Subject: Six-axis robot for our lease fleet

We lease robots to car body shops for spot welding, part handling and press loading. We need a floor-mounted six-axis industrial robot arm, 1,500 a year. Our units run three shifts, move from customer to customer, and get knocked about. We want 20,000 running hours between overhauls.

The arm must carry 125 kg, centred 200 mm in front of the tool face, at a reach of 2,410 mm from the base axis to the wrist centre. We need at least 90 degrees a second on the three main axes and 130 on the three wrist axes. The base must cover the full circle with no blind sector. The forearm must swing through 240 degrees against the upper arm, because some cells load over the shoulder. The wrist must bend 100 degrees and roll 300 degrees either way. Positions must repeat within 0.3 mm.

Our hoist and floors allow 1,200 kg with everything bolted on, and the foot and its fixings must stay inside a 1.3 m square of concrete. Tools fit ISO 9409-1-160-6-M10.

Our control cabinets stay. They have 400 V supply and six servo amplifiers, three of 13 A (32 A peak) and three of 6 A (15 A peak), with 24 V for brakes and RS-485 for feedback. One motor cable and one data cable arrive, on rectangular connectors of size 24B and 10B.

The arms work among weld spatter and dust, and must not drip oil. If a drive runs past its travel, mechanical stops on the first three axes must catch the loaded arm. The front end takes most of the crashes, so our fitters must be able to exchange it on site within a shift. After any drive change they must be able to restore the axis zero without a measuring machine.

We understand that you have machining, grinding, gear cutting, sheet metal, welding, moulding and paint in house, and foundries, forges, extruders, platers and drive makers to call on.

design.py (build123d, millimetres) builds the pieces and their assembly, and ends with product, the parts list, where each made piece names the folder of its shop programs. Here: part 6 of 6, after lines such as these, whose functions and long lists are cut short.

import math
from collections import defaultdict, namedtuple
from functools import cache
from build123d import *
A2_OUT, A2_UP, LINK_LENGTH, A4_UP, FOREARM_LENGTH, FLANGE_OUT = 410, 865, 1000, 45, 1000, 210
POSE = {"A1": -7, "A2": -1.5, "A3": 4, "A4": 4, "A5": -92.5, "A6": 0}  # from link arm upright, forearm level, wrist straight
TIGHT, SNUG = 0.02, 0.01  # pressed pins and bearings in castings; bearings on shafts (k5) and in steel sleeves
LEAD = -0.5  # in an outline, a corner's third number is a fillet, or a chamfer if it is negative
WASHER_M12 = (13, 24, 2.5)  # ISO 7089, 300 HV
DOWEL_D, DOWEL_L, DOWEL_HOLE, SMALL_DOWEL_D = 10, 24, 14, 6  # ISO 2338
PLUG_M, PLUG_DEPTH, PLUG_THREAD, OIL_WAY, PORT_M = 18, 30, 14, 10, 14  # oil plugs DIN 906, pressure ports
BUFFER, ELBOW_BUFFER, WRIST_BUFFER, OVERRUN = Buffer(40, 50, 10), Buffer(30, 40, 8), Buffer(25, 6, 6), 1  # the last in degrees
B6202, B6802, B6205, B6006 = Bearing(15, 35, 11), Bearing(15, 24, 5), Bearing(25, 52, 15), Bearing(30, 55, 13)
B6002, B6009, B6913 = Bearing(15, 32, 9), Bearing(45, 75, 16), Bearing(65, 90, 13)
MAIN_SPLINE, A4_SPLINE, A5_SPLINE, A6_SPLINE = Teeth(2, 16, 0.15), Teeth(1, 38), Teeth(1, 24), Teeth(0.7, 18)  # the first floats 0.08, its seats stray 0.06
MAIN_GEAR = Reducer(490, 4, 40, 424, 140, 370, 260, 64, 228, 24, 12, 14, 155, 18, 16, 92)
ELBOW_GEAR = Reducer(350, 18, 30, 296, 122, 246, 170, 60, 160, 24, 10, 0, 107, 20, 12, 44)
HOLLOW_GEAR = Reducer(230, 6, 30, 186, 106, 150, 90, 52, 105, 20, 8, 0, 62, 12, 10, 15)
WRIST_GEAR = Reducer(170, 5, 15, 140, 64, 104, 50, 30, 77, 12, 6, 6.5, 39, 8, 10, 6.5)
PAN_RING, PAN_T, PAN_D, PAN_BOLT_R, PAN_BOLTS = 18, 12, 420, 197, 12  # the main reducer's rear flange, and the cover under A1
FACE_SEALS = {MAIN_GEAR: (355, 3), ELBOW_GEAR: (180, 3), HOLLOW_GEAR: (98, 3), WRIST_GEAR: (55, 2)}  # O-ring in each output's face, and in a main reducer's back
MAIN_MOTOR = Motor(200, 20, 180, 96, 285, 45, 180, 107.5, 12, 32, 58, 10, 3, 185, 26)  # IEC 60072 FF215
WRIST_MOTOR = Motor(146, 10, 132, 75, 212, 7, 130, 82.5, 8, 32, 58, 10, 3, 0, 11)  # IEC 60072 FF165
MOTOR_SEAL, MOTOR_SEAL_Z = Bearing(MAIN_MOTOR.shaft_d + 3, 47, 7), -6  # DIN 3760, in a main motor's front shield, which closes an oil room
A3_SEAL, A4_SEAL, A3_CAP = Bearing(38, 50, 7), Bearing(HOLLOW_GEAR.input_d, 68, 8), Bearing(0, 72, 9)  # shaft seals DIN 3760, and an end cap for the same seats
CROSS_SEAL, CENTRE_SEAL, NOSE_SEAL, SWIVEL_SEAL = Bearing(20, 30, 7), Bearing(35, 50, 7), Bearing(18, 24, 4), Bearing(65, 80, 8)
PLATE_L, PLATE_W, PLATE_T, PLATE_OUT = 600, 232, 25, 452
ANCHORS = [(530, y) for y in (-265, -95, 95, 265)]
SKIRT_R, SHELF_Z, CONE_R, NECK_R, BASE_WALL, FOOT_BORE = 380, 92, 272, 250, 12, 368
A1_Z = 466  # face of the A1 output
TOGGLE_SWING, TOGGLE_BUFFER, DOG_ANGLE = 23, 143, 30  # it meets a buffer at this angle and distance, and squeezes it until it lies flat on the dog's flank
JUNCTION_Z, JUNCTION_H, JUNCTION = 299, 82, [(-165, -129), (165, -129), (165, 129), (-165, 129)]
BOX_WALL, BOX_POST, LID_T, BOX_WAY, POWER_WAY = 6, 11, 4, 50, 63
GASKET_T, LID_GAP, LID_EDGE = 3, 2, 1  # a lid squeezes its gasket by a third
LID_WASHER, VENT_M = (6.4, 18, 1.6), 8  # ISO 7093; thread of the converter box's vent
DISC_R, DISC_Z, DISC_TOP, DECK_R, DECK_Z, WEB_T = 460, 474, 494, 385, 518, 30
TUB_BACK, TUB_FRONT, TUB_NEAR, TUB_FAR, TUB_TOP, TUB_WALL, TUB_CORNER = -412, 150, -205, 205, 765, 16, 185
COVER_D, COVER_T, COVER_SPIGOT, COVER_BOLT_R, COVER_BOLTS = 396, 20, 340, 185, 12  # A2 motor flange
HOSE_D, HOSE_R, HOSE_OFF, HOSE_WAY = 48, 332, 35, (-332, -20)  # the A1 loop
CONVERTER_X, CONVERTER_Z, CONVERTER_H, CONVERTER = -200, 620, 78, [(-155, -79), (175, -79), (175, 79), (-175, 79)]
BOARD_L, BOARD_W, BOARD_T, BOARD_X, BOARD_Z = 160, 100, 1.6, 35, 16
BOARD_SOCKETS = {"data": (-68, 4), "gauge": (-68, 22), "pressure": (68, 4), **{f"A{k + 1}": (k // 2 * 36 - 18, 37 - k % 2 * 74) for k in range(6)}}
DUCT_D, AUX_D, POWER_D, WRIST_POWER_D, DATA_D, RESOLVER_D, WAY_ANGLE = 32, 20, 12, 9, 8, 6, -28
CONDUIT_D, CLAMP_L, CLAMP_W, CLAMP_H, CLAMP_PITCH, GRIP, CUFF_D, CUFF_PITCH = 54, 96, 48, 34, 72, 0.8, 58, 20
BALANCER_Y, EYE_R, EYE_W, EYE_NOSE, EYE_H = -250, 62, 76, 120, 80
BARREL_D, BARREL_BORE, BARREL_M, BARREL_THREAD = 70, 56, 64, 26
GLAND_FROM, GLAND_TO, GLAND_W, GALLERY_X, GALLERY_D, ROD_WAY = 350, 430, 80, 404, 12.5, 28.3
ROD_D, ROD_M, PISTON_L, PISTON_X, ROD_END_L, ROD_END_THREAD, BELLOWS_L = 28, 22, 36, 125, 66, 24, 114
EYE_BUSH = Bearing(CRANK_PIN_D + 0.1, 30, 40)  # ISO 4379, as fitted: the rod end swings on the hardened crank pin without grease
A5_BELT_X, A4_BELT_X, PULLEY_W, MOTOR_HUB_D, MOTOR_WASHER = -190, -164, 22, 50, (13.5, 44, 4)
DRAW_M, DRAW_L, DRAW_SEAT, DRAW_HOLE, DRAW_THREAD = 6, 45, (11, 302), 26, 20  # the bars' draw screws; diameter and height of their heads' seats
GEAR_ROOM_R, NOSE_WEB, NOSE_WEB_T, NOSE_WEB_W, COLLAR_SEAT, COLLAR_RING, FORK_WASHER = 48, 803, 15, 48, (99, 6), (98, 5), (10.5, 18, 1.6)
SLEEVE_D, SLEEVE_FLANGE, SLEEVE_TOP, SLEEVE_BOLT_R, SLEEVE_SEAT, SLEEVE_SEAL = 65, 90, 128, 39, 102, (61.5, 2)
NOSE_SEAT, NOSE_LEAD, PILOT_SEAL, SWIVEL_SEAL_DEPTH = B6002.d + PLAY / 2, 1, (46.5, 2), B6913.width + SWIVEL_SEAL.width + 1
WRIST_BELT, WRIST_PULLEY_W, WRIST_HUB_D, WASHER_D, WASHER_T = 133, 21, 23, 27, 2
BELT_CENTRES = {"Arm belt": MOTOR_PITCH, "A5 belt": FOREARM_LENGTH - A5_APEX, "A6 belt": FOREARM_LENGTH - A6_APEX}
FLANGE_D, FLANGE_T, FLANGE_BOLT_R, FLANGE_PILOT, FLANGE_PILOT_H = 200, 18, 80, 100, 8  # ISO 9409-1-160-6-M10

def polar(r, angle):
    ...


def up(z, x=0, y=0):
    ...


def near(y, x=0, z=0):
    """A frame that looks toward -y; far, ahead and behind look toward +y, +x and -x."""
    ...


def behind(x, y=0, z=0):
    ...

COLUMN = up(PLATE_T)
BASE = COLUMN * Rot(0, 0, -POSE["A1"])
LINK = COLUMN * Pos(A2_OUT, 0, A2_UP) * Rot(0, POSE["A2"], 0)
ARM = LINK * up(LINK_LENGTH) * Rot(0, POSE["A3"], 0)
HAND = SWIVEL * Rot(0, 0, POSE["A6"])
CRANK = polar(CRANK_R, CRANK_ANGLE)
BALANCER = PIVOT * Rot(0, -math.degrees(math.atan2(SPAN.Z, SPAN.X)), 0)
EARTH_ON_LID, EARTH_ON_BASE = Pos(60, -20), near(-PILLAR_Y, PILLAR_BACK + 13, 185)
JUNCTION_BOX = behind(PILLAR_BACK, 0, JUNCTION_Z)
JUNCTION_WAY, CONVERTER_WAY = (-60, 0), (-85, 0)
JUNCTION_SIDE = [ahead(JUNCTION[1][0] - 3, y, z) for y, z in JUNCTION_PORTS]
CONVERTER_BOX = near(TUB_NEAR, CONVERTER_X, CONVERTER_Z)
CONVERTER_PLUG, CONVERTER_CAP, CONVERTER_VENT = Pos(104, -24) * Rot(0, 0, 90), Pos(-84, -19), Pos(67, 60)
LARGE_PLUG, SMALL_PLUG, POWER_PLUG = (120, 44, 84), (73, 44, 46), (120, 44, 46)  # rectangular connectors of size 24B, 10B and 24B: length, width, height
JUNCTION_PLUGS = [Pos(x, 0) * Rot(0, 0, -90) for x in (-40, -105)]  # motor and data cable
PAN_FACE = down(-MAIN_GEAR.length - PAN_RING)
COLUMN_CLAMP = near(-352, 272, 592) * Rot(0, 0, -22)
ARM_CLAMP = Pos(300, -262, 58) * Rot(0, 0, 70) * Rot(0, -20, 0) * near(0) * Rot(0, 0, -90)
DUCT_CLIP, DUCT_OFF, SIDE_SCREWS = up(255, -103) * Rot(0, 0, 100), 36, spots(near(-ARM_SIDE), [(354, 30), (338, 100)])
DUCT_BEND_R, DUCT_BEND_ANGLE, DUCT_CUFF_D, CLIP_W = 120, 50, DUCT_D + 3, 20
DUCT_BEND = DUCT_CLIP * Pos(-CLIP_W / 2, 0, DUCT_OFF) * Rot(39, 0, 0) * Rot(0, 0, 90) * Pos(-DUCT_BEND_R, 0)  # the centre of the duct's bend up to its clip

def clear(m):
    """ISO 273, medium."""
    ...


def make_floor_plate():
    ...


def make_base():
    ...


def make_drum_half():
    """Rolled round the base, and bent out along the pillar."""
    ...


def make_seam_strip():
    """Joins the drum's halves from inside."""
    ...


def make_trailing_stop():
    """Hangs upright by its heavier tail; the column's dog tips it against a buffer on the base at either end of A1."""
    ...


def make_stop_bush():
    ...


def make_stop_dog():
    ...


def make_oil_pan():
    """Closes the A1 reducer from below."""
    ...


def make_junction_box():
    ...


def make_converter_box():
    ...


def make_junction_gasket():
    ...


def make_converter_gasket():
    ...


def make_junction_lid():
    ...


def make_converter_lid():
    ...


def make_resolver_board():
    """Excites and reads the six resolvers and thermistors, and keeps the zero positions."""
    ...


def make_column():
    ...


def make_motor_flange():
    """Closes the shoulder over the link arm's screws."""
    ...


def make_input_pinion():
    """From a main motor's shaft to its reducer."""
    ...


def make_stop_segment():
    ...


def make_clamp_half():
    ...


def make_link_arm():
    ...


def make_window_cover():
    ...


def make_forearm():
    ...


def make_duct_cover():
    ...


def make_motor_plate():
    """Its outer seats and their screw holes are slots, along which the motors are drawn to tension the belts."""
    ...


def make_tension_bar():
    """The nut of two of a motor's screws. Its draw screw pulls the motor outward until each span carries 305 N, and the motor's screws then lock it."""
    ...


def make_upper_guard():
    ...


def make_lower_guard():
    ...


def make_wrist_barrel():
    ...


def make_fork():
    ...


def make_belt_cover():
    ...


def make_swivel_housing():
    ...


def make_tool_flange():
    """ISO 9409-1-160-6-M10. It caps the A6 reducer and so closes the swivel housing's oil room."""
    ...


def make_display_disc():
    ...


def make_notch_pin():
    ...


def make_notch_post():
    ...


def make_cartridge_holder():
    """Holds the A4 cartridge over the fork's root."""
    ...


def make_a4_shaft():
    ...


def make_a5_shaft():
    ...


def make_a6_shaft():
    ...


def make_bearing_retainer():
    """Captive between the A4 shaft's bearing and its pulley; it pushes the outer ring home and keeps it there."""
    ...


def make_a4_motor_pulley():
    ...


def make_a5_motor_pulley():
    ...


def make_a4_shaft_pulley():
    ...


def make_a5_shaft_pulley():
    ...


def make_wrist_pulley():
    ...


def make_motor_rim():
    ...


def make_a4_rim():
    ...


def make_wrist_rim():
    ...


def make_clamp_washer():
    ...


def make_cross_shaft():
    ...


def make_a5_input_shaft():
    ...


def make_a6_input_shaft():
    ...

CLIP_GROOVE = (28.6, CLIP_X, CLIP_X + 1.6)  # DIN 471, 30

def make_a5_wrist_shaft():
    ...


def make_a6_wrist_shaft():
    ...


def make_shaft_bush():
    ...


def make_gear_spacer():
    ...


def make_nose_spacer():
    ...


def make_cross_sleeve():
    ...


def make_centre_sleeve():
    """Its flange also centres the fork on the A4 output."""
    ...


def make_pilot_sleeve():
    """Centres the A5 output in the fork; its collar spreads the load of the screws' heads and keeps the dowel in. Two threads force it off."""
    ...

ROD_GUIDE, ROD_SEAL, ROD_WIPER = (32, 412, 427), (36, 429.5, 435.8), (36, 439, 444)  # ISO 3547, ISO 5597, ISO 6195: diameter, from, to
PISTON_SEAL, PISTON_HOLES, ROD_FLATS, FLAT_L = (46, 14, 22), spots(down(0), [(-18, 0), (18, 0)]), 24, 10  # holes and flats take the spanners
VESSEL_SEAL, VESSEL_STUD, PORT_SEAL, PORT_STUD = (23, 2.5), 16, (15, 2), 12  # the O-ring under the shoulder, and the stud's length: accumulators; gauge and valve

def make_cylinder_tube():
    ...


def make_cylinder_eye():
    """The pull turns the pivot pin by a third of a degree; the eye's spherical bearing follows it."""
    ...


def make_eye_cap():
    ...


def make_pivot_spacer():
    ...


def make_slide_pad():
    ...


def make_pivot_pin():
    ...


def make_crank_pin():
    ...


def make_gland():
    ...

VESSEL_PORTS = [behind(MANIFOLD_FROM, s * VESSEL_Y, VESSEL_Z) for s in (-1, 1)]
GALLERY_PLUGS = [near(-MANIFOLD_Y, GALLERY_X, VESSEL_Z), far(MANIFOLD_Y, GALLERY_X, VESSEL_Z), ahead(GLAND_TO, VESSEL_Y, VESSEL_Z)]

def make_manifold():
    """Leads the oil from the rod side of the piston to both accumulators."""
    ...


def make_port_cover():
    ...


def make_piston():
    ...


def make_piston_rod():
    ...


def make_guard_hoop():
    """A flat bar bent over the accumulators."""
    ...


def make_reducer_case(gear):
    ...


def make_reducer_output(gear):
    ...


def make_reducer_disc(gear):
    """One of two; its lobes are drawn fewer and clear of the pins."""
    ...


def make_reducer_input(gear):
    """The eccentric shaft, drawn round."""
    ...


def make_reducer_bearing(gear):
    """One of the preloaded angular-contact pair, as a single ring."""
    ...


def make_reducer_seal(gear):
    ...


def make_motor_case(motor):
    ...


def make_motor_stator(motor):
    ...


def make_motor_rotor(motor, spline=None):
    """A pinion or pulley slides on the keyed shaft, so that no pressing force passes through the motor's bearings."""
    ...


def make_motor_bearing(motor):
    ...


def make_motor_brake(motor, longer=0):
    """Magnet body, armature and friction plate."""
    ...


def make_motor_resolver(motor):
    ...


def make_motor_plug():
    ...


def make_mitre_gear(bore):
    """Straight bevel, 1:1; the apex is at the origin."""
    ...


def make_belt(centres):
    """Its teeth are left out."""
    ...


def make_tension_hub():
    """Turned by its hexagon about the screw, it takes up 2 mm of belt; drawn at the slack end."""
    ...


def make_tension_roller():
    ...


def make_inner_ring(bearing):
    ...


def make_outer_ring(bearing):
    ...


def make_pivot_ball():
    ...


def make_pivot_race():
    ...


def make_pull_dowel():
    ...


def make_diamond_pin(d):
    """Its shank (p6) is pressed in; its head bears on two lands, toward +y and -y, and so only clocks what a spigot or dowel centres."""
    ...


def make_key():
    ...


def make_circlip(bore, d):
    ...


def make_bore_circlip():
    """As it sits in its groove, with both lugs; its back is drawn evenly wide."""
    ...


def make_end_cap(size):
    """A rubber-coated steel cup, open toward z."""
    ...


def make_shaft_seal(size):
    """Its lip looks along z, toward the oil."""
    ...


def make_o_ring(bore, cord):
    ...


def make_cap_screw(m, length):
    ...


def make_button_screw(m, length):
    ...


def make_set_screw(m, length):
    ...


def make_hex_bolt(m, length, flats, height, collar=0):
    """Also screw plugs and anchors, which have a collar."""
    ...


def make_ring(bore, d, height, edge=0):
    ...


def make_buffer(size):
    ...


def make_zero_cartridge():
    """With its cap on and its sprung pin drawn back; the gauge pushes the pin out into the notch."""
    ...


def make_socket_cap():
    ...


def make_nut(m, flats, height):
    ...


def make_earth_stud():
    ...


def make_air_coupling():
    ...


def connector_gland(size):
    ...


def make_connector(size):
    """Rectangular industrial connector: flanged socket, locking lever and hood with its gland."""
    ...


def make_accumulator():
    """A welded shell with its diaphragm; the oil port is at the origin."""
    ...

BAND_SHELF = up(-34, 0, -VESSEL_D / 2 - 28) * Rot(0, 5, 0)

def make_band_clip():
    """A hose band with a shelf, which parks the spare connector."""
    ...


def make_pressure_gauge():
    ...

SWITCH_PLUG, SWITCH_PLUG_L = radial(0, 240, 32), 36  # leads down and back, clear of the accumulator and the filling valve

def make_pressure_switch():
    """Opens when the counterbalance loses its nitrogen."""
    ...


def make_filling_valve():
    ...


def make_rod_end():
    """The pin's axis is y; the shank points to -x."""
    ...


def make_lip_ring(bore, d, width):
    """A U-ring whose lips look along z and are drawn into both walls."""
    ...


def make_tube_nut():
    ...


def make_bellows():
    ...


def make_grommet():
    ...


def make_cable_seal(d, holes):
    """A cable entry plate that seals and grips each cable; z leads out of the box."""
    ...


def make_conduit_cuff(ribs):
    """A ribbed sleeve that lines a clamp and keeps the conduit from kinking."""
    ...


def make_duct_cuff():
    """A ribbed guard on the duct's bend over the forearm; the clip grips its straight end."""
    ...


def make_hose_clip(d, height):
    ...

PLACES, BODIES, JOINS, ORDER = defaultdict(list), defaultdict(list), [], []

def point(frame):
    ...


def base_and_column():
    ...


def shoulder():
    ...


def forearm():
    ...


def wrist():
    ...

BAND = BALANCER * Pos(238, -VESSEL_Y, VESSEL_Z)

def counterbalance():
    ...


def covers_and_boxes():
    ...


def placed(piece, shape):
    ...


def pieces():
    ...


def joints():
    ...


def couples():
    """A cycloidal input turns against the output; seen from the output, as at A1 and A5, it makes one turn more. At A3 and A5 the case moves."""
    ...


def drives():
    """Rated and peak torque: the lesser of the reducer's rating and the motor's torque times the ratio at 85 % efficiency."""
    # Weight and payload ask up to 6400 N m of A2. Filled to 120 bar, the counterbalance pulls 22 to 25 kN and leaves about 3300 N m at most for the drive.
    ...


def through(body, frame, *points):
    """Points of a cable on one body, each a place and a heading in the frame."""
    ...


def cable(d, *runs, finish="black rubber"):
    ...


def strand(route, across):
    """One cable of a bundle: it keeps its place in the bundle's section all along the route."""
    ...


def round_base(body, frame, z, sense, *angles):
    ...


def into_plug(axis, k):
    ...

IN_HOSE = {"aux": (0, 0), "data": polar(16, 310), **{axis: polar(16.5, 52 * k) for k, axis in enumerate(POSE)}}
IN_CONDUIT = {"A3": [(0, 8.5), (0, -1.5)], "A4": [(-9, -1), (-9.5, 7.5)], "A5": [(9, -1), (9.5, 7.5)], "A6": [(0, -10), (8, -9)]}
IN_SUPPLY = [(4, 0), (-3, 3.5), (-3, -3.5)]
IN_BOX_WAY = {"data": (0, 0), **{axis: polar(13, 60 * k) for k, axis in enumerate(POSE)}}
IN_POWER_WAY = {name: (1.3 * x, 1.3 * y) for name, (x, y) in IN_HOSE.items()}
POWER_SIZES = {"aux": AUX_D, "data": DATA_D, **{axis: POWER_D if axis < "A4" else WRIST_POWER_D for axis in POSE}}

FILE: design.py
def cables():
    low, high = SHELF_Z + HOSE_OFF, DISC_Z - HOSE_OFF
    hose = (round_base("base", BASE, low, 1, 212, 245, 280, 312) + through("base", BASE, (*polar(HOSE_R, 339), (low + high) / 2, 0, 0, 1))
            + round_base("base", BASE, high, -1, 312) + round_base("column", COLUMN, high, -1, 201, 195))  # a rolling U inside the drum
    # 1610 mm of conduit lie between the cuffs, and the longest reach needs 1545. The rest is a bow inside the link arm, where it slides freely
    sleeve = (through("column", COLUMN * COLUMN_CLAMP, (0, -18, 0, 0, 1, 0), (0, 102, 0, 0, 1, 0))
              + through("link arm", LINK, (0, -353, -14, 0.4, -0.05, 1), (88, -346, 260, 0, 0.3, 1), (20, -250, 540, -0.4, 0, 1), (-51, -356, 817, 0.2, -0.9, 1))
              + through("forearm", ARM, (53, -440, -48, 1, -0.18, 0.76), (190, -414, 12, 1, 0.55, 0.18)) + through("forearm", ARM * ARM_CLAMP, (0, -42, 0, 0, 1, 0), (0, 24, 0, 0, 1, 0)))
    duct = (through("forearm", ARM, (306, -168, 104, -0.48, 1, 0.68), (226, -115, 159, -1, 0.1, 0.4), (140, -117, 182, -1, 0, 0.24), (65, -118, 202, -1, 0, 0.3))
            + through("forearm", ARM * DUCT_BEND * Rot(0, 0, DUCT_BEND_ANGLE), (DUCT_BEND_R, 0, 0, 0, -1, 0)) + through("forearm", ARM * DUCT_CLIP, *[(x, 0, DUCT_OFF, 1, 0, 0) for x in (-10, 10)])
            + through("forearm", ARM, (-150, 150, 262, -0.6, 0.8, -0.4)))
    junction, converter = BASE * JUNCTION_BOX, COLUMN * CONVERTER_BOX
    riser = (through("base", junction, (*JUNCTION_WAY, 14, 0, 0, -1), (*JUNCTION_WAY, -2, 0, 0, -1)) + through("base", BASE, (-342, 10, 262, 0.1, -0.8, -0.6), (-322, -115, 140, 0.4, -0.85, -0.35)) + hose
             + through("column", COLUMN, (*HOSE_WAY, DISC_Z + 14, 0, 0.15, 1)))
    box_way = through("column", converter, (*CONVERTER_WAY, 24, 0, 0, -1), (*CONVERTER_WAY, -TUB_WALL - 4, 0, 0, -1))
    to_arm = (through("column", COLUMN, (-130, -160, 565, 1, -0.15, -0.15), (20, -163, 550, 1, 0, 0), (135, -192, 548, *polar(1, WAY_ANGLE), 0), (200, -228, 545, 0.8, -0.55, -0.1),
                      (246, -304, 536, 0.2, -1, 0)) + sleeve + duct)

    def from_connector(k, name):
        x, y = IN_HOSE[name]
        return through("base", junction * up(JUNCTION_H + LID_GAP + LID_T) * JUNCTION_PLUGS[k], (x, y / 3, 0, 0, 0, -1)) + strand(riser, IN_POWER_WAY[name])[:2] + strand(riser, IN_HOSE[name])[2:]

    def on_board(name, sense):
        return through("column", converter * up(BOARD_Z + BOARD_T, BOARD_X), (*BOARD_SOCKETS[name], 0, 0, 0, sense))

    def reverse(route):
        return [[body, at, [-v for v in heading]] for body, at, heading in route[::-1]]

    out = [cable(HOSE_D, hose), cable(CONDUIT_D, sleeve), cable(DUCT_D, to_arm[1:6]), cable(DUCT_D, sleeve[-1:], duct)]
    branches = {"A1": (-250, 0, 690, 0.2, 0, 1), "A3": (-250, 270, 110, -0.2, 0.4, -1), "A4": (-310, 235, 20, -0.4, 0, -1), "A5": (-290, 215, 215, -1, 0, -0.1), "A6": (-300, 222, 125, -0.7, 0, -0.7)}
    for axis in POSE:
        x, y = BOARD_SOCKETS[axis]
        starts = (from_connector(0, axis), on_board(axis, 1) + through("column", converter, (BOARD_X + x - 32, 0.7 * y, 56, -1, -y / 150, 0)) + strand(box_way, IN_BOX_WAY[axis]))
        for k, (start, d, finish) in enumerate(zip(starts, (POWER_SIZES[axis], RESOLVER_D), ("black rubber", "#3a3c40 plastic"))):
            if axis == "A2":
                run = through("column", COLUMN * Pos(0, 0, 14 * k), (-190, 60, 650, 0.7, 0.7, 0.3), (-100, TUB_FAR - 8, 684, 0.1, 1, 0), (60, 320, 790, 1, 0.2, 0.6))
            elif axis == "A1":
                run = through("column", COLUMN * Pos(0, -30 * k, 20 * k), branches[axis])
            else:
                run = strand(to_arm, IN_CONDUIT[axis][k]) + through("forearm", ARM * Pos(-10 * k, 12 * k, 0), branches[axis])
            out.append(cable(d, start, run, into_plug(axis, k), finish=finish))
    supply = (strand(riser, IN_HOSE["aux"]) + through("column", COLUMN, (-305, -60, 720, 0.05, -0.35, 1))
              + through("cylinder", BALANCER, (98, 90, 85, 0.1, -0.65, 0.75), (150, 14, 176, 0.9, -0.35, 0.3), (250, -8, 190, 0.9, -0.4, 0.25), (304, -89, 232, 0.1, -1, 0.35), (292, -180, 246, -0.7, -0.6, -0.1))
              + through("cylinder", BAND * BAND_SHELF * connector_gland(LARGE_PLUG), (0, 0, 20, 0, 0, -1)))  # air and signals for a tool, parked on the accumulator
    earth = junction * up(JUNCTION_H + LID_GAP + LID_T) * EARTH_ON_LID
    return out + [
        cable(DATA_D, from_connector(1, "data"), through("column", COLUMN, (-305, -70, 605, 0.3, -1, 0.4)), reverse(box_way), through("column", converter, (-59, 2, 50, 1, 0, 0)), on_board("data", -1)),
        cable(4, through("column", converter * CONVERTER_CAP, (0, 0, CONVERTER_H + LID_GAP - 5, 0, 0, -1)), on_board("gauge", -1)),
        cable(5, through("cylinder", BALANCER * GALLERY_PLUGS[0] * SWITCH_PLUG, (0, 0, SWITCH_PLUG_L, 0, 0, 1)),
              through("cylinder", BALANCER, (330, -150, 38, -1, 0, -0.1), (190, -140, 34, -1, 0, 0)),
              through("column", converter * up(CONVERTER_H + LID_GAP + LID_T) * CONVERTER_PLUG * connector_gland(SMALL_PLUG), (0, 0, 20, 0, 0, -1))),  # pressure switch, with slack for the cylinder's swing
        cable(4, through("column", converter * up(CONVERTER_H + LID_GAP + LID_T) * CONVERTER_PLUG, (0, 0, 0, 0, 0, -1)), on_board("pressure", -1)),
        cable(AUX_D, supply, finish="#d9d5c0 plastic"),
        *[cable(d, through("base", junction * place, (0, 0, -8, 0, 0, -1)), strand(supply, across)) for place, d, across in zip(JUNCTION_SIDE, (8, 5, 5), IN_SUPPLY)],
        cable(5, through("base", junction * up(JUNCTION_H + LID_GAP + LID_T) * JUNCTION_PLUGS[0], (40, 0, 0, 0, 0, -1)), through("base", earth, (-50, 0, -40, 1, 0, 0), (0, 0, -10, 0, 0, 1)), finish="#9db82c plastic"),  # earth
        cable(14, through("base", BASE * up(A1_Z) * PAN_FACE * behind(-84, 0, PAN_T + 22), (0, 0, 0, 0, 0, 1)),
              through("base", BASE, (-150, 80, 150, 0, 0.5, -1), (*polar(270, 135), 52, *polar(1, 135), 0), (*polar(SKIRT_R, 135), 40, *polar(1, 135), 0))),  # A1 drain hose, plugged at its end
        cable(10, through("base", junction * JUNCTION_SIDE[0] * behind(-84, 0, 22), (0, 0, 0, 0, 0, 1)),
              through("base", BASE, (-474, -184, 90, 0, 0, -1), (-490, -110, 6, 0, 1, 0), (-560, 160, 6, -1, 0.6, 0), (-690, 190, 5 - PLATE_T, -1, -0.2, 0), (-790, 80, 5 - PLATE_T, -0.4, -1, 0))),  # air hose
        cable(16, through("base", earth, (0, 0, 12, 0, 0, 1)), through("base", BASE, (-572, -118, 232, 0, -0.8, -0.6), (-500, -175, 194, 1, 0, -0.1)),
              through("base", BASE * EARTH_ON_BASE, (-3, 0, 9, 1, 0, 0))),  # earth bond from the lid to the base
    ]


if __name__ == "__main__":
    for stage in (base_and_column, shoulder, forearm, wrist, counterbalance, covers_and_boxes):
        stage()
    assembly = Compound(children=[
        *placed("Base", make_base()),  # Base
        *placed("Floor plate", make_floor_plate()),  # Floor plate
        *placed("Drum half", make_drum_half()),  # Drum half
        *placed("Seam strip", make_seam_strip()),  # Seam strip
        *placed("Trailing stop", make_trailing_stop()),  # Trailing stop
        *placed("Stop bush", make_stop_bush()),  # Stop bush
        *placed("Stop dog", make_stop_dog()),  # Stop dog
        *placed("Oil pan", make_oil_pan()),  # Oil pan
        *placed("Junction box", make_junction_box()),  # Junction box
        *placed("Junction lid", make_junction_lid()),  # Junction lid
        *placed("Junction gasket", make_junction_gasket()),  # Junction gasket
        *placed("Converter box", make_converter_box()),  # Converter box
        *placed("Converter lid", make_converter_lid()),  # Converter lid
        *placed("Converter gasket", make_converter_gasket()),  # Converter gasket
        *placed("Resolver board", make_resolver_board()),  # Resolver board
        *placed("Column", make_column()),  # Column
        *placed("Motor flange", make_motor_flange()),  # Motor flange
        *placed("Input pinion", make_input_pinion()),  # Input pinion
        *placed("Stop segment", make_stop_segment()),  # Stop segment
        *placed("Clamp half", make_clamp_half()),  # Clamp half
        *placed("Link arm", make_link_arm()),  # Link arm
        *placed("Window cover", make_window_cover()),  # Window cover
        *placed("Forearm", make_forearm()),  # Forearm
        *placed("Duct cover", make_duct_cover()),  # Duct cover
        *placed("Motor plate", make_motor_plate()),  # Motor plate
        *placed("Tension bar", make_tension_bar()),  # Tension bar
        *placed("Upper guard", make_upper_guard()),  # Upper guard
        *placed("Lower guard", make_lower_guard()),  # Lower guard
        *placed("A4 shaft", make_a4_shaft()),  # A4 shaft
        *placed("A5 shaft", make_a5_shaft()),  # A5 shaft
        *placed("A6 shaft", make_a6_shaft()),  # A6 shaft
        *placed("A4 motor pulley", make_a4_motor_pulley()),  # A4 motor pulley
        *placed("A5 motor pulley", make_a5_motor_pulley()),  # A5 motor pulley
        *placed("A4 shaft pulley", make_a4_shaft_pulley()),  # A4 shaft pulley
        *placed("A5 shaft pulley", make_a5_shaft_pulley()),  # A5 shaft pulley
        *placed("Motor rim", make_motor_rim()),  # Motor rim
        *placed("A4 rim", make_a4_rim()),  # A4 rim
        *placed("Bearing retainer", make_bearing_retainer()),  # Bearing retainer
        *placed("Wrist barrel", make_wrist_barrel()),  # Wrist barrel
        *placed("Fork", make_fork()),  # Fork
        *placed("Belt cover", make_belt_cover()),  # Belt cover
        *placed("Swivel housing", make_swivel_housing()),  # Swivel housing
        *placed("A5 wrist shaft", make_a5_wrist_shaft()),  # A5 wrist shaft
        *placed("A6 wrist shaft", make_a6_wrist_shaft()),  # A6 wrist shaft
        *placed("Shaft bush", make_shaft_bush()),  # Shaft bush
        *placed("Gear spacer", make_gear_spacer()),  # Gear spacer
        *placed("Nose spacer", make_nose_spacer()),  # Nose spacer
        *placed("Nose washer", make_ring(clear(5), 18, WASHER_T)),  # Nose washer
        *placed("Centre sleeve", make_centre_sleeve()),  # Centre sleeve
        *placed("Cross sleeve", make_cross_sleeve()),  # Cross sleeve
        *placed("Pilot sleeve", make_pilot_sleeve()),  # Pilot sleeve
        *placed("Cross shaft", make_cross_shaft()),  # Cross shaft
        *placed("A5 input shaft", make_a5_input_shaft()),  # A5 input shaft
        *placed("A6 input shaft", make_a6_input_shaft()),  # A6 input shaft
        *placed("Wrist pulley", make_wrist_pulley()),  # Wrist pulley
        *placed("Wrist rim", make_wrist_rim()),  # Wrist rim
        *placed("Clamp washer", make_clamp_washer()),  # Clamp washer
        *placed("Tool flange", make_tool_flange()),  # Tool flange
        *placed("Display disc", make_display_disc()),  # Display disc
        *placed("Notch pin", make_notch_pin()),  # Notch pin
        *placed("Notch post", make_notch_post()),  # Notch post
        *placed("Cartridge holder", make_cartridge_holder()),  # Cartridge holder
        *placed("Cylinder eye", make_cylinder_eye()),  # Cylinder eye
        *placed("Cylinder tube", make_cylinder_tube()),  # Cylinder tube
        *placed("Gland", make_gland()),  # Gland
        *placed("Manifold", make_manifold()),  # Manifold
        *placed("Port cover", make_port_cover()),  # Port cover
        *placed("Piston", make_piston()),  # Piston
        *placed("Piston rod", make_piston_rod()),  # Piston rod
        *placed("Eye cap", make_eye_cap()),  # Eye cap
        *placed("Pivot spacer", make_pivot_spacer()),  # Pivot spacer
        *placed("Slide pad", make_slide_pad()),  # Slide pad
        *placed("Pivot pin", make_pivot_pin()),  # Pivot pin
        *placed("Crank pin", make_crank_pin()),  # Crank pin
        *placed("Guard hoop", make_guard_hoop()),  # Guard hoop
        *placed("Main reducer case", make_reducer_case(MAIN_GEAR)),  # Main reducer case
        *placed("Main reducer output", make_reducer_output(MAIN_GEAR)),  # Main reducer output
        *placed("Main reducer input", make_reducer_input(MAIN_GEAR)),  # Main reducer input
        *placed("Main reducer disc", make_reducer_disc(MAIN_GEAR)),  # Main reducer disc
        *placed("Main reducer bearing", make_reducer_bearing(MAIN_GEAR)),  # Main reducer bearing
        *placed("Main reducer seal", make_reducer_seal(MAIN_GEAR)),  # Main reducer seal
        *placed("Main reducer O-ring", make_o_ring(MAIN_GEAR.body_d - 5, 3)),  # Main reducer O-ring
        *placed("Elbow reducer case", make_reducer_case(ELBOW_GEAR)),  # Elbow reducer case
        *placed("Elbow reducer output", make_reducer_output(ELBOW_GEAR)),  # Elbow reducer output
        *placed("Elbow reducer input", make_reducer_input(ELBOW_GEAR)),  # Elbow reducer input
        *placed("Elbow reducer disc", make_reducer_disc(ELBOW_GEAR)),  # Elbow reducer disc
        *placed("Elbow reducer bearing", make_reducer_bearing(ELBOW_GEAR)),  # Elbow reducer bearing
        *placed("Elbow reducer seal", make_reducer_seal(ELBOW_GEAR)),  # Elbow reducer seal
        *placed("Elbow reducer O-ring", make_o_ring(ELBOW_GEAR.body_d - 5, 3)),  # Elbow reducer O-ring
        *placed("Hollow reducer case", make_reducer_case(HOLLOW_GEAR)),  # Hollow reducer case
        *placed("Hollow reducer output", make_reducer_output(HOLLOW_GEAR)),  # Hollow reducer output
        *placed("Hollow reducer input", make_reducer_input(HOLLOW_GEAR)),  # Hollow reducer input
        *placed("Hollow reducer disc", make_reducer_disc(HOLLOW_GEAR)),  # Hollow reducer disc
        *placed("Hollow reducer bearing", make_reducer_bearing(HOLLOW_GEAR)),  # Hollow reducer bearing
        *placed("Hollow reducer seal", make_reducer_seal(HOLLOW_GEAR)),  # Hollow reducer seal
        *placed("Hollow reducer O-ring", make_o_ring(HOLLOW_GEAR.body_d - 5, 3)),  # Hollow reducer O-ring
        *placed("Wrist reducer case", make_reducer_case(WRIST_GEAR)),  # Wrist reducer case
        *placed("Wrist reducer output", make_reducer_output(WRIST_GEAR)),  # Wrist reducer output
        *placed("Wrist reducer input", make_reducer_input(WRIST_GEAR)),  # Wrist reducer input
        *placed("Wrist reducer disc", make_reducer_disc(WRIST_GEAR)),  # Wrist reducer disc
        *placed("Wrist reducer bearing", make_reducer_bearing(WRIST_GEAR)),  # Wrist reducer bearing
        *placed("Wrist reducer seal", make_reducer_seal(WRIST_GEAR)),  # Wrist reducer seal
        *placed("Wrist reducer O-ring", make_o_ring(WRIST_GEAR.body_d - 5, 3)),  # Wrist reducer O-ring
        *placed("Main motor case", make_motor_case(MAIN_MOTOR)),  # Main motor case
        *placed("Main motor stator", make_motor_stator(MAIN_MOTOR)),  # Main motor stator
        *placed("Main motor rotor", make_motor_rotor(MAIN_MOTOR)),  # Main motor rotor
        *placed("Main motor bearing", make_motor_bearing(MAIN_MOTOR)),  # Main motor bearing
        *placed("Main motor seal", make_shaft_seal(MOTOR_SEAL)),  # Main motor seal
        *placed("Main motor brake", make_motor_brake(MAIN_MOTOR)),  # Main motor brake
        *placed("Shoulder motor brake", make_motor_brake(MAIN_MOTOR, 20)),  # Shoulder motor brake
        *placed("Main motor resolver", make_motor_resolver(MAIN_MOTOR)),  # Main motor resolver
        *placed("Wrist motor case", make_motor_case(WRIST_MOTOR)),  # Wrist motor case
        *placed("Wrist motor stator", make_motor_stator(WRIST_MOTOR)),  # Wrist motor stator
        *placed("Wrist motor rotor", make_motor_rotor(WRIST_MOTOR)),  # Wrist motor rotor
        *placed("Splined motor rotor", make_motor_rotor(WRIST_MOTOR, A6_SPLINE)),  # Splined motor rotor
        *placed("Wrist motor bearing", make_motor_bearing(WRIST_MOTOR)),  # Wrist motor bearing
        *placed("Wrist motor brake", make_motor_brake(WRIST_MOTOR)),  # Wrist motor brake
        *placed("Wrist motor resolver", make_motor_resolver(WRIST_MOTOR)),  # Wrist motor resolver
        *placed("Motor plug", make_motor_plug()),  # Motor plug
        *placed("Motor O-ring", make_o_ring(MAIN_MOTOR.seal, 3)),  # Motor O-ring
        *placed("A3 shaft seal", make_shaft_seal(A3_SEAL)),  # A3 shaft seal
        *placed("A4 shaft seal", make_shaft_seal(A4_SEAL)),  # A4 shaft seal
        *placed("Cross shaft seal", make_shaft_seal(CROSS_SEAL)),  # Cross shaft seal
        *placed("Centre shaft seal", make_shaft_seal(CENTRE_SEAL)),  # Centre shaft seal
        *placed("Nose shaft seal", make_shaft_seal(NOSE_SEAL)),  # Nose shaft seal
        *placed("Swivel shaft seal", make_shaft_seal(SWIVEL_SEAL)),  # Swivel shaft seal
        *placed("A3 end cap", make_end_cap(A3_CAP)),  # A3 end cap
        *placed("Pilot O-ring", make_o_ring(*PILOT_SEAL)),  # Pilot O-ring
        *placed("Sleeve O-ring", make_o_ring(*SLEEVE_SEAL)),  # Sleeve O-ring
        *placed("Mitre gear", make_mitre_gear(B6202.bore)),  # Mitre gear
        *placed("Hollow mitre gear", make_mitre_gear(B6006.bore)),  # Hollow mitre gear
        *placed("Arm belt", make_belt(BELT_CENTRES["Arm belt"])),  # Arm belt
        *placed("A5 belt", make_belt(BELT_CENTRES["A5 belt"])),  # A5 belt
        *placed("A6 belt", make_belt(BELT_CENTRES["A6 belt"])),  # A6 belt
        *placed("Inner ring 6202", make_inner_ring(B6202)),  # Inner ring 6202
        *placed("Outer ring 6202", make_outer_ring(B6202)),  # Outer ring 6202
        *placed("Inner ring 6202 2RS", make_inner_ring(B6202)),  # Inner ring 6202 2RS
        *placed("Outer ring 6202 2RS", make_outer_ring(B6202)),  # Outer ring 6202 2RS
        *placed("Inner ring 6205", make_inner_ring(B6205)),  # Inner ring 6205
        *placed("Outer ring 6205", make_outer_ring(B6205)),  # Outer ring 6205
        *placed("Inner ring 6002", make_inner_ring(B6002)),  # Inner ring 6002
        *placed("Outer ring 6002", make_outer_ring(B6002)),  # Outer ring 6002
        *placed("Inner ring 6802", make_inner_ring(B6802)),  # Inner ring 6802
        *placed("Outer ring 6802", make_outer_ring(B6802)),  # Outer ring 6802
        *placed("Inner ring 6006", make_inner_ring(B6006)),  # Inner ring 6006
        *placed("Outer ring 6006", make_outer_ring(B6006)),  # Outer ring 6006
        *placed("Inner ring 6006 2RS", make_inner_ring(B6006)),  # Inner ring 6006 2RS
        *placed("Outer ring 6006 2RS", make_outer_ring(B6006)),  # Outer ring 6006 2RS
        *placed("Inner ring 6009", make_inner_ring(B6009)),  # Inner ring 6009
        *placed("Outer ring 6009", make_outer_ring(B6009)),  # Outer ring 6009
        *placed("Inner ring 61913", make_inner_ring(B6913)),  # Inner ring 61913
        *placed("Outer ring 61913", make_outer_ring(B6913)),  # Outer ring 61913
        *placed("Inner ring GE40", make_pivot_ball()),  # Inner ring GE40
        *placed("Outer ring GE40", make_pivot_race()),  # Outer ring GE40
        *placed("Key", make_key()),  # Key
        *placed("Circlip", make_circlip(CLIP_GROOVE[0], 36)),  # Circlip
        *placed("Bore circlip", make_bore_circlip()),  # Bore circlip
        *placed("Earth stud", make_earth_stud()),  # Earth stud
        *placed("Tension hub", make_tension_hub()),  # Tension hub
        *placed("Tension roller", make_tension_roller()),  # Tension roller
        *placed("Buffer", make_buffer(BUFFER)),  # Buffer
        *placed("Elbow buffer", make_buffer(ELBOW_BUFFER)),  # Elbow buffer
        *placed("Wrist buffer", make_buffer(WRIST_BUFFER)),  # Wrist buffer
        *placed("Zero cartridge", make_zero_cartridge()),  # Zero cartridge
        *placed("Air coupling", make_air_coupling()),  # Air coupling
        *placed("Accumulator", make_accumulator()),  # Accumulator
        *placed("Band clip", make_band_clip()),  # Band clip
        *placed("Pressure gauge", make_pressure_gauge()),  # Pressure gauge
        *placed("Pressure switch", make_pressure_switch()),  # Pressure switch
        *placed("Filling valve", make_filling_valve()),  # Filling valve
        *placed("Rod end", make_rod_end()),  # Rod end
        *placed("Rod end bush", make_ring(EYE_BUSH.bore, EYE_BUSH.d + 2 * TIGHT, EYE_BUSH.width, LEAD)),  # Rod end bush
        *placed("Bellows", make_bellows()),  # Bellows
        *placed("Hose clip", make_hose_clip(HOSE_D, HOSE_OFF)),  # Hose clip
        *placed("Grommet", make_grommet()),  # Grommet
        *placed("Junction cable seal", make_cable_seal(POWER_WAY, tuple((*IN_POWER_WAY[name], POWER_SIZES[name]) for name in IN_POWER_WAY))),  # Junction cable seal
        *placed("Converter cable seal", make_cable_seal(BOX_WAY, tuple((*IN_BOX_WAY[name], DATA_D if name == "data" else RESOLVER_D) for name in IN_BOX_WAY))),  # Converter cable seal
        *placed("Duct clip", make_hose_clip(DUCT_CUFF_D, DUCT_OFF)),  # Duct clip
        *placed("Long cuff", make_conduit_cuff(4)),  # Long cuff
        *placed("Short cuff", make_conduit_cuff(1)),  # Short cuff
        *placed("Duct cuff", make_duct_cuff()),  # Duct cuff
        *placed("Gauge socket", make_socket_cap()),  # Gauge socket
        *placed("Signal socket", make_socket_cap()),  # Signal socket
        *placed("Small connector", make_connector(SMALL_PLUG)),  # Small connector
        *placed("Large connector", make_connector(LARGE_PLUG)),  # Large connector
        *placed("Face O-ring", make_o_ring(*FACE_SEALS[MAIN_GEAR])),  # Face O-ring
        *placed("Elbow face O-ring", make_o_ring(*FACE_SEALS[ELBOW_GEAR])),  # Elbow face O-ring
        *placed("Hollow face O-ring", make_o_ring(*FACE_SEALS[HOLLOW_GEAR])),  # Hollow face O-ring
        *placed("Wrist face O-ring", make_o_ring(*FACE_SEALS[WRIST_GEAR])),  # Wrist face O-ring
        *placed("Flange O-ring", make_o_ring(COVER_SPIGOT - 5, 3)),  # Flange O-ring
        *placed("Tube seal", make_o_ring(61, 3)),  # Tube seal
        *placed("Core seal", make_o_ring(19.5, 2)),  # Core seal
        *placed("Drain elbow", make_air_coupling()),  # Drain elbow
        *placed("Rupture disc", make_hex_bolt(PORT_M, 9, 19, 14, 21)),  # Rupture disc
        *placed("Lock nut", make_nut(PLUG_M, 24, 4)),  # Lock nut
        *placed("Earth nut", make_nut(6, 10, 5.2)),  # Earth nut
        *placed("Power connector", make_connector(POWER_PLUG)),  # Power connector
        *placed("Piston seal", make_lip_ring(PISTON_SEAL[0], BARREL_BORE, 7.3)),  # Piston seal
        *placed("Rod seal", make_lip_ring(ROD_D, ROD_SEAL[0], 5.8)),  # Rod seal
        *placed("Rod wiper", make_lip_ring(ROD_D, ROD_WIPER[0], ROD_WIPER[2] - ROD_WIPER[1])),  # Rod wiper
        *placed("Rod guide", make_ring(ROD_D, ROD_GUIDE[0] + 2 * TIGHT, ROD_GUIDE[2] - ROD_GUIDE[1], LEAD)),  # Rod guide
        *placed("Tube nut", make_tube_nut()),  # Tube nut
        *placed("Manifold seal", make_o_ring(16, 2.5)),  # Manifold seal
        *placed("Accumulator seal", make_o_ring(*VESSEL_SEAL)),  # Accumulator seal
        *placed("Port seal", make_o_ring(*PORT_SEAL)),  # Port seal
        *placed("Oil plug", make_set_screw(PLUG_M, 11)),  # Oil plug
        *placed("Breather", make_hex_bolt(PLUG_M, 11, 30, 10)),  # Breather
        *placed("Small oil plug", make_hex_bolt(PORT_M, 9, 13, 9, 19)),  # Small oil plug
        *placed("Port plug", make_hex_bolt(PORT_M, 9, 19, 14, 21)),  # Port plug
        *placed("Floor anchor", make_hex_bolt(20, PLATE_T, 30, 12.5, 37)),  # Floor anchor
        *placed("Bolt M24x60", make_hex_bolt(24, 60, 36, 15)),  # Bolt M24x60
        *placed("Bolt M12x30", make_hex_bolt(12, 30, 18, 7.5)),  # Bolt M12x30
        *placed("Bolt M10x25", make_hex_bolt(10, 25, 16, 6.4)),  # Bolt M10x25
        *placed("Motor washer", make_ring(*MOTOR_WASHER)),  # Motor washer
        *placed("Washer M24", make_ring(25, 44, 4)),  # Washer M24
        *placed("Washer M12", make_ring(*WASHER_M12)),  # Washer M12
        *placed("Fork washer", make_ring(*FORK_WASHER)),  # Fork washer
        *placed("Lid washer", make_ring(*LID_WASHER)),  # Lid washer
        *placed("Vent plug", make_hex_bolt(VENT_M, 6, 14, 7)),  # Vent plug
        *placed("Dowel", make_ring(0, DOWEL_D, DOWEL_L, -1)),  # Dowel
        *placed("Pull dowel", make_pull_dowel()),  # Pull dowel
        *placed("Diamond pin", make_diamond_pin(DOWEL_D)),  # Diamond pin
        *placed("Small diamond pin", make_diamond_pin(SMALL_DOWEL_D)),  # Small diamond pin
        *placed("Locating pin", make_ring(0, 20, 70, -2)),  # Locating pin
        *placed("Screw M3x8", make_cap_screw(3, 8)),  # Screw M3x8
        *placed("Screw M4x8", make_cap_screw(4, 8)),  # Screw M4x8
        *placed("Screw M5x35", make_cap_screw(5, 35)),  # Screw M5x35
        *placed("Screw M6x20", make_cap_screw(6, 20)),  # Screw M6x20
        *placed("Screw M6x45", make_cap_screw(DRAW_M, DRAW_L)),  # Screw M6x45
        *placed("Screw M8x16", make_cap_screw(8, 16)),  # Screw M8x16
        *placed("Screw M8x20", make_cap_screw(8, 20)),  # Screw M8x20
        *placed("Screw M8x25", make_cap_screw(8, 25)),  # Screw M8x25
        *placed("Screw M8x35", make_cap_screw(8, 35)),  # Screw M8x35
        *placed("Screw M8x60", make_cap_screw(8, 60)),  # Screw M8x60
        *placed("Screw M8x80", make_cap_screw(8, 80)),  # Screw M8x80
        *placed("Screw M8x140", make_cap_screw(8, 140)),  # Screw M8x140
        *placed("Screw M8x180", make_cap_screw(8, 180)),  # Screw M8x180
        *placed("Screw M8x200", make_cap_screw(8, 200)),  # Screw M8x200
        *placed("Screw M10x30", make_cap_screw(10, 30)),  # Screw M10x30
        *placed("Screw M10x40", make_cap_screw(10, 40)),  # Screw M10x40
        *placed("Screw M10x45", make_cap_screw(10, 45)),  # Screw M10x45
        *placed("Screw M10x50", make_cap_screw(10, 50)),  # Screw M10x50
        *placed("Screw M10x200", make_cap_screw(10, 200)),  # Screw M10x200
        *placed("Screw M12x40", make_cap_screw(12, 40)),  # Screw M12x40
        *placed("Screw M12x45", make_cap_screw(12, 45)),  # Screw M12x45
        *placed("Screw M12x50", make_cap_screw(12, 50)),  # Screw M12x50
        *placed("Screw M12x120", make_cap_screw(12, 120)),  # Screw M12x120
        *placed("Screw M16x170", make_cap_screw(16, 170)),  # Screw M16x170
        *placed("Button screw M5x12", make_button_screw(5, 12)),  # Button screw M5x12
        *placed("Button screw M5x16", make_button_screw(5, 16)),  # Button screw M5x16
        *placed("Button screw M6x8", make_button_screw(6, 8)),  # Button screw M6x8
        *placed("Button screw M6x10", make_button_screw(6, 10)),  # Button screw M6x10
        *placed("Button screw M6x16", make_button_screw(6, 16)),  # Button screw M6x16
        *placed("Button screw M8x10", make_button_screw(8, 10)),  # Button screw M8x10
        *placed("Button screw M10x20", make_button_screw(10, 20)),  # Button screw M10x20
        *placed("Set screw M5x5", make_set_screw(5, 5)),  # Set screw M5x5
        *placed("Set screw M5x12", make_set_screw(5, 12)),  # Set screw M5x12
        *placed("Set screw M6x6", make_set_screw(6, 6)),  # Set screw M6x6
        *placed("Set screw M8x45", make_set_screw(8, 45)),  # Set screw M8x45
        *placed("Set screw M10x40", make_set_screw(10, 40)),  # Set screw M10x40
    ])

    product = {
        "name": "Six-axis industrial robot, 125 kg",
        "yearly": 1500,
        "pieces": pieces(),
        "bodies": dict(BODIES),
        "joins": JOINS,
        "joints": joints(),
        "couples": couples(),
        "loops": [{"between": ["rod", "link arm"], "at": point(LINK * near(BALANCER_Y, *CRANK)), "axis": [0, 1, 0]}],
        "stops": [{"joint": "trailing stop", "at": s * TOGGLE_SWING, "between": ["Trailing stop-1", f"Buffer-{k}"]} for k, s in ((1, -1), (2, 1))],
        "followers": [{"joint": "trailing stop", "between": ["Trailing stop-1", "Stop dog-1"], "pushed": True}],
        "drives": drives(),
        "tools": [{"on": "Tool flange-1", "at": point(HAND * up(FLANGE_OUT)), "payload_kg": 125}],
        # Supply, from the cabinet through the two connectors on the junction box:
        #   400 V three-phase with earth from six servo amplifiers; A1 to A3 13 A, 32 A peak, on 4 x 2.5 mm2; A4 to A6 6 A, 15 A peak, on 4 x 1 mm2
        #   24 V, 5 A from the brake relay, on a pair in each motor's power cable; the brakes close without it
        #   24 V, 0.5 A and RS-485 on the data cable to the resolver board, which has a fuse and a diode and makes 12 V and 3.3 V
        #   Earth goes to a stud on the junction box, from there to the base, and with each motor cable to column and forearm; the cabinet fuses every rail
        # Each motor's resolver and thermistor has its own cable of four twisted, screened pairs, and on that board its own socket with a pin for the screens
        # and its own differential input stage. The gauge socket and the pressure switch have leads to the board too; when the switch opens, the controller stops the arm and closes the brakes. There is no fan.
        # The stop button is on the cabinet's pendant: on two channels it opens the amplifiers' contactors and the brake relay.
        "cables": cables(),
        "order": ORDER,
        "show": [{"move": {"A1": -50, "A2": 38, "A3": 8, "A5": 134, "A6": 60}, "seconds": 1.6},
                 {"move": {"A1": 10, "A2": -20, "A3": -12, "A4": 90, "A5": 92, "A6": 0}, "seconds": 1.5},
                 {"move": {"A1": 70, "A2": 50, "A3": -35, "A4": 180, "A5": 20, "A6": -180}, "seconds": 1.6},
                 {"move": dict.fromkeys(POSE, 0), "seconds": 1.6}],
        "stands": False,
        "mounted": [f"Floor plate-{k + 1}" for k in range(4)] + [f"Floor anchor-{k + 1}" for k in range(4 * len(ANCHORS))],
        "spec": {"grams": 1085000, "volts": 400, "mates": [["Tool flange-1", f"PCD {2 * FLANGE_BOLT_R}"]],  # 975 kg, with 110 kg of floor plates and disc
                 "flows": [{"of": "oil", "bar": 135, "in": point(BALANCER * up((BARREL_BORE + ROD_D) / 4, GLAND_FROM)), "out": point(BALANCER * mouth * up(50))} for mouth in VESSEL_PORTS]},
    }
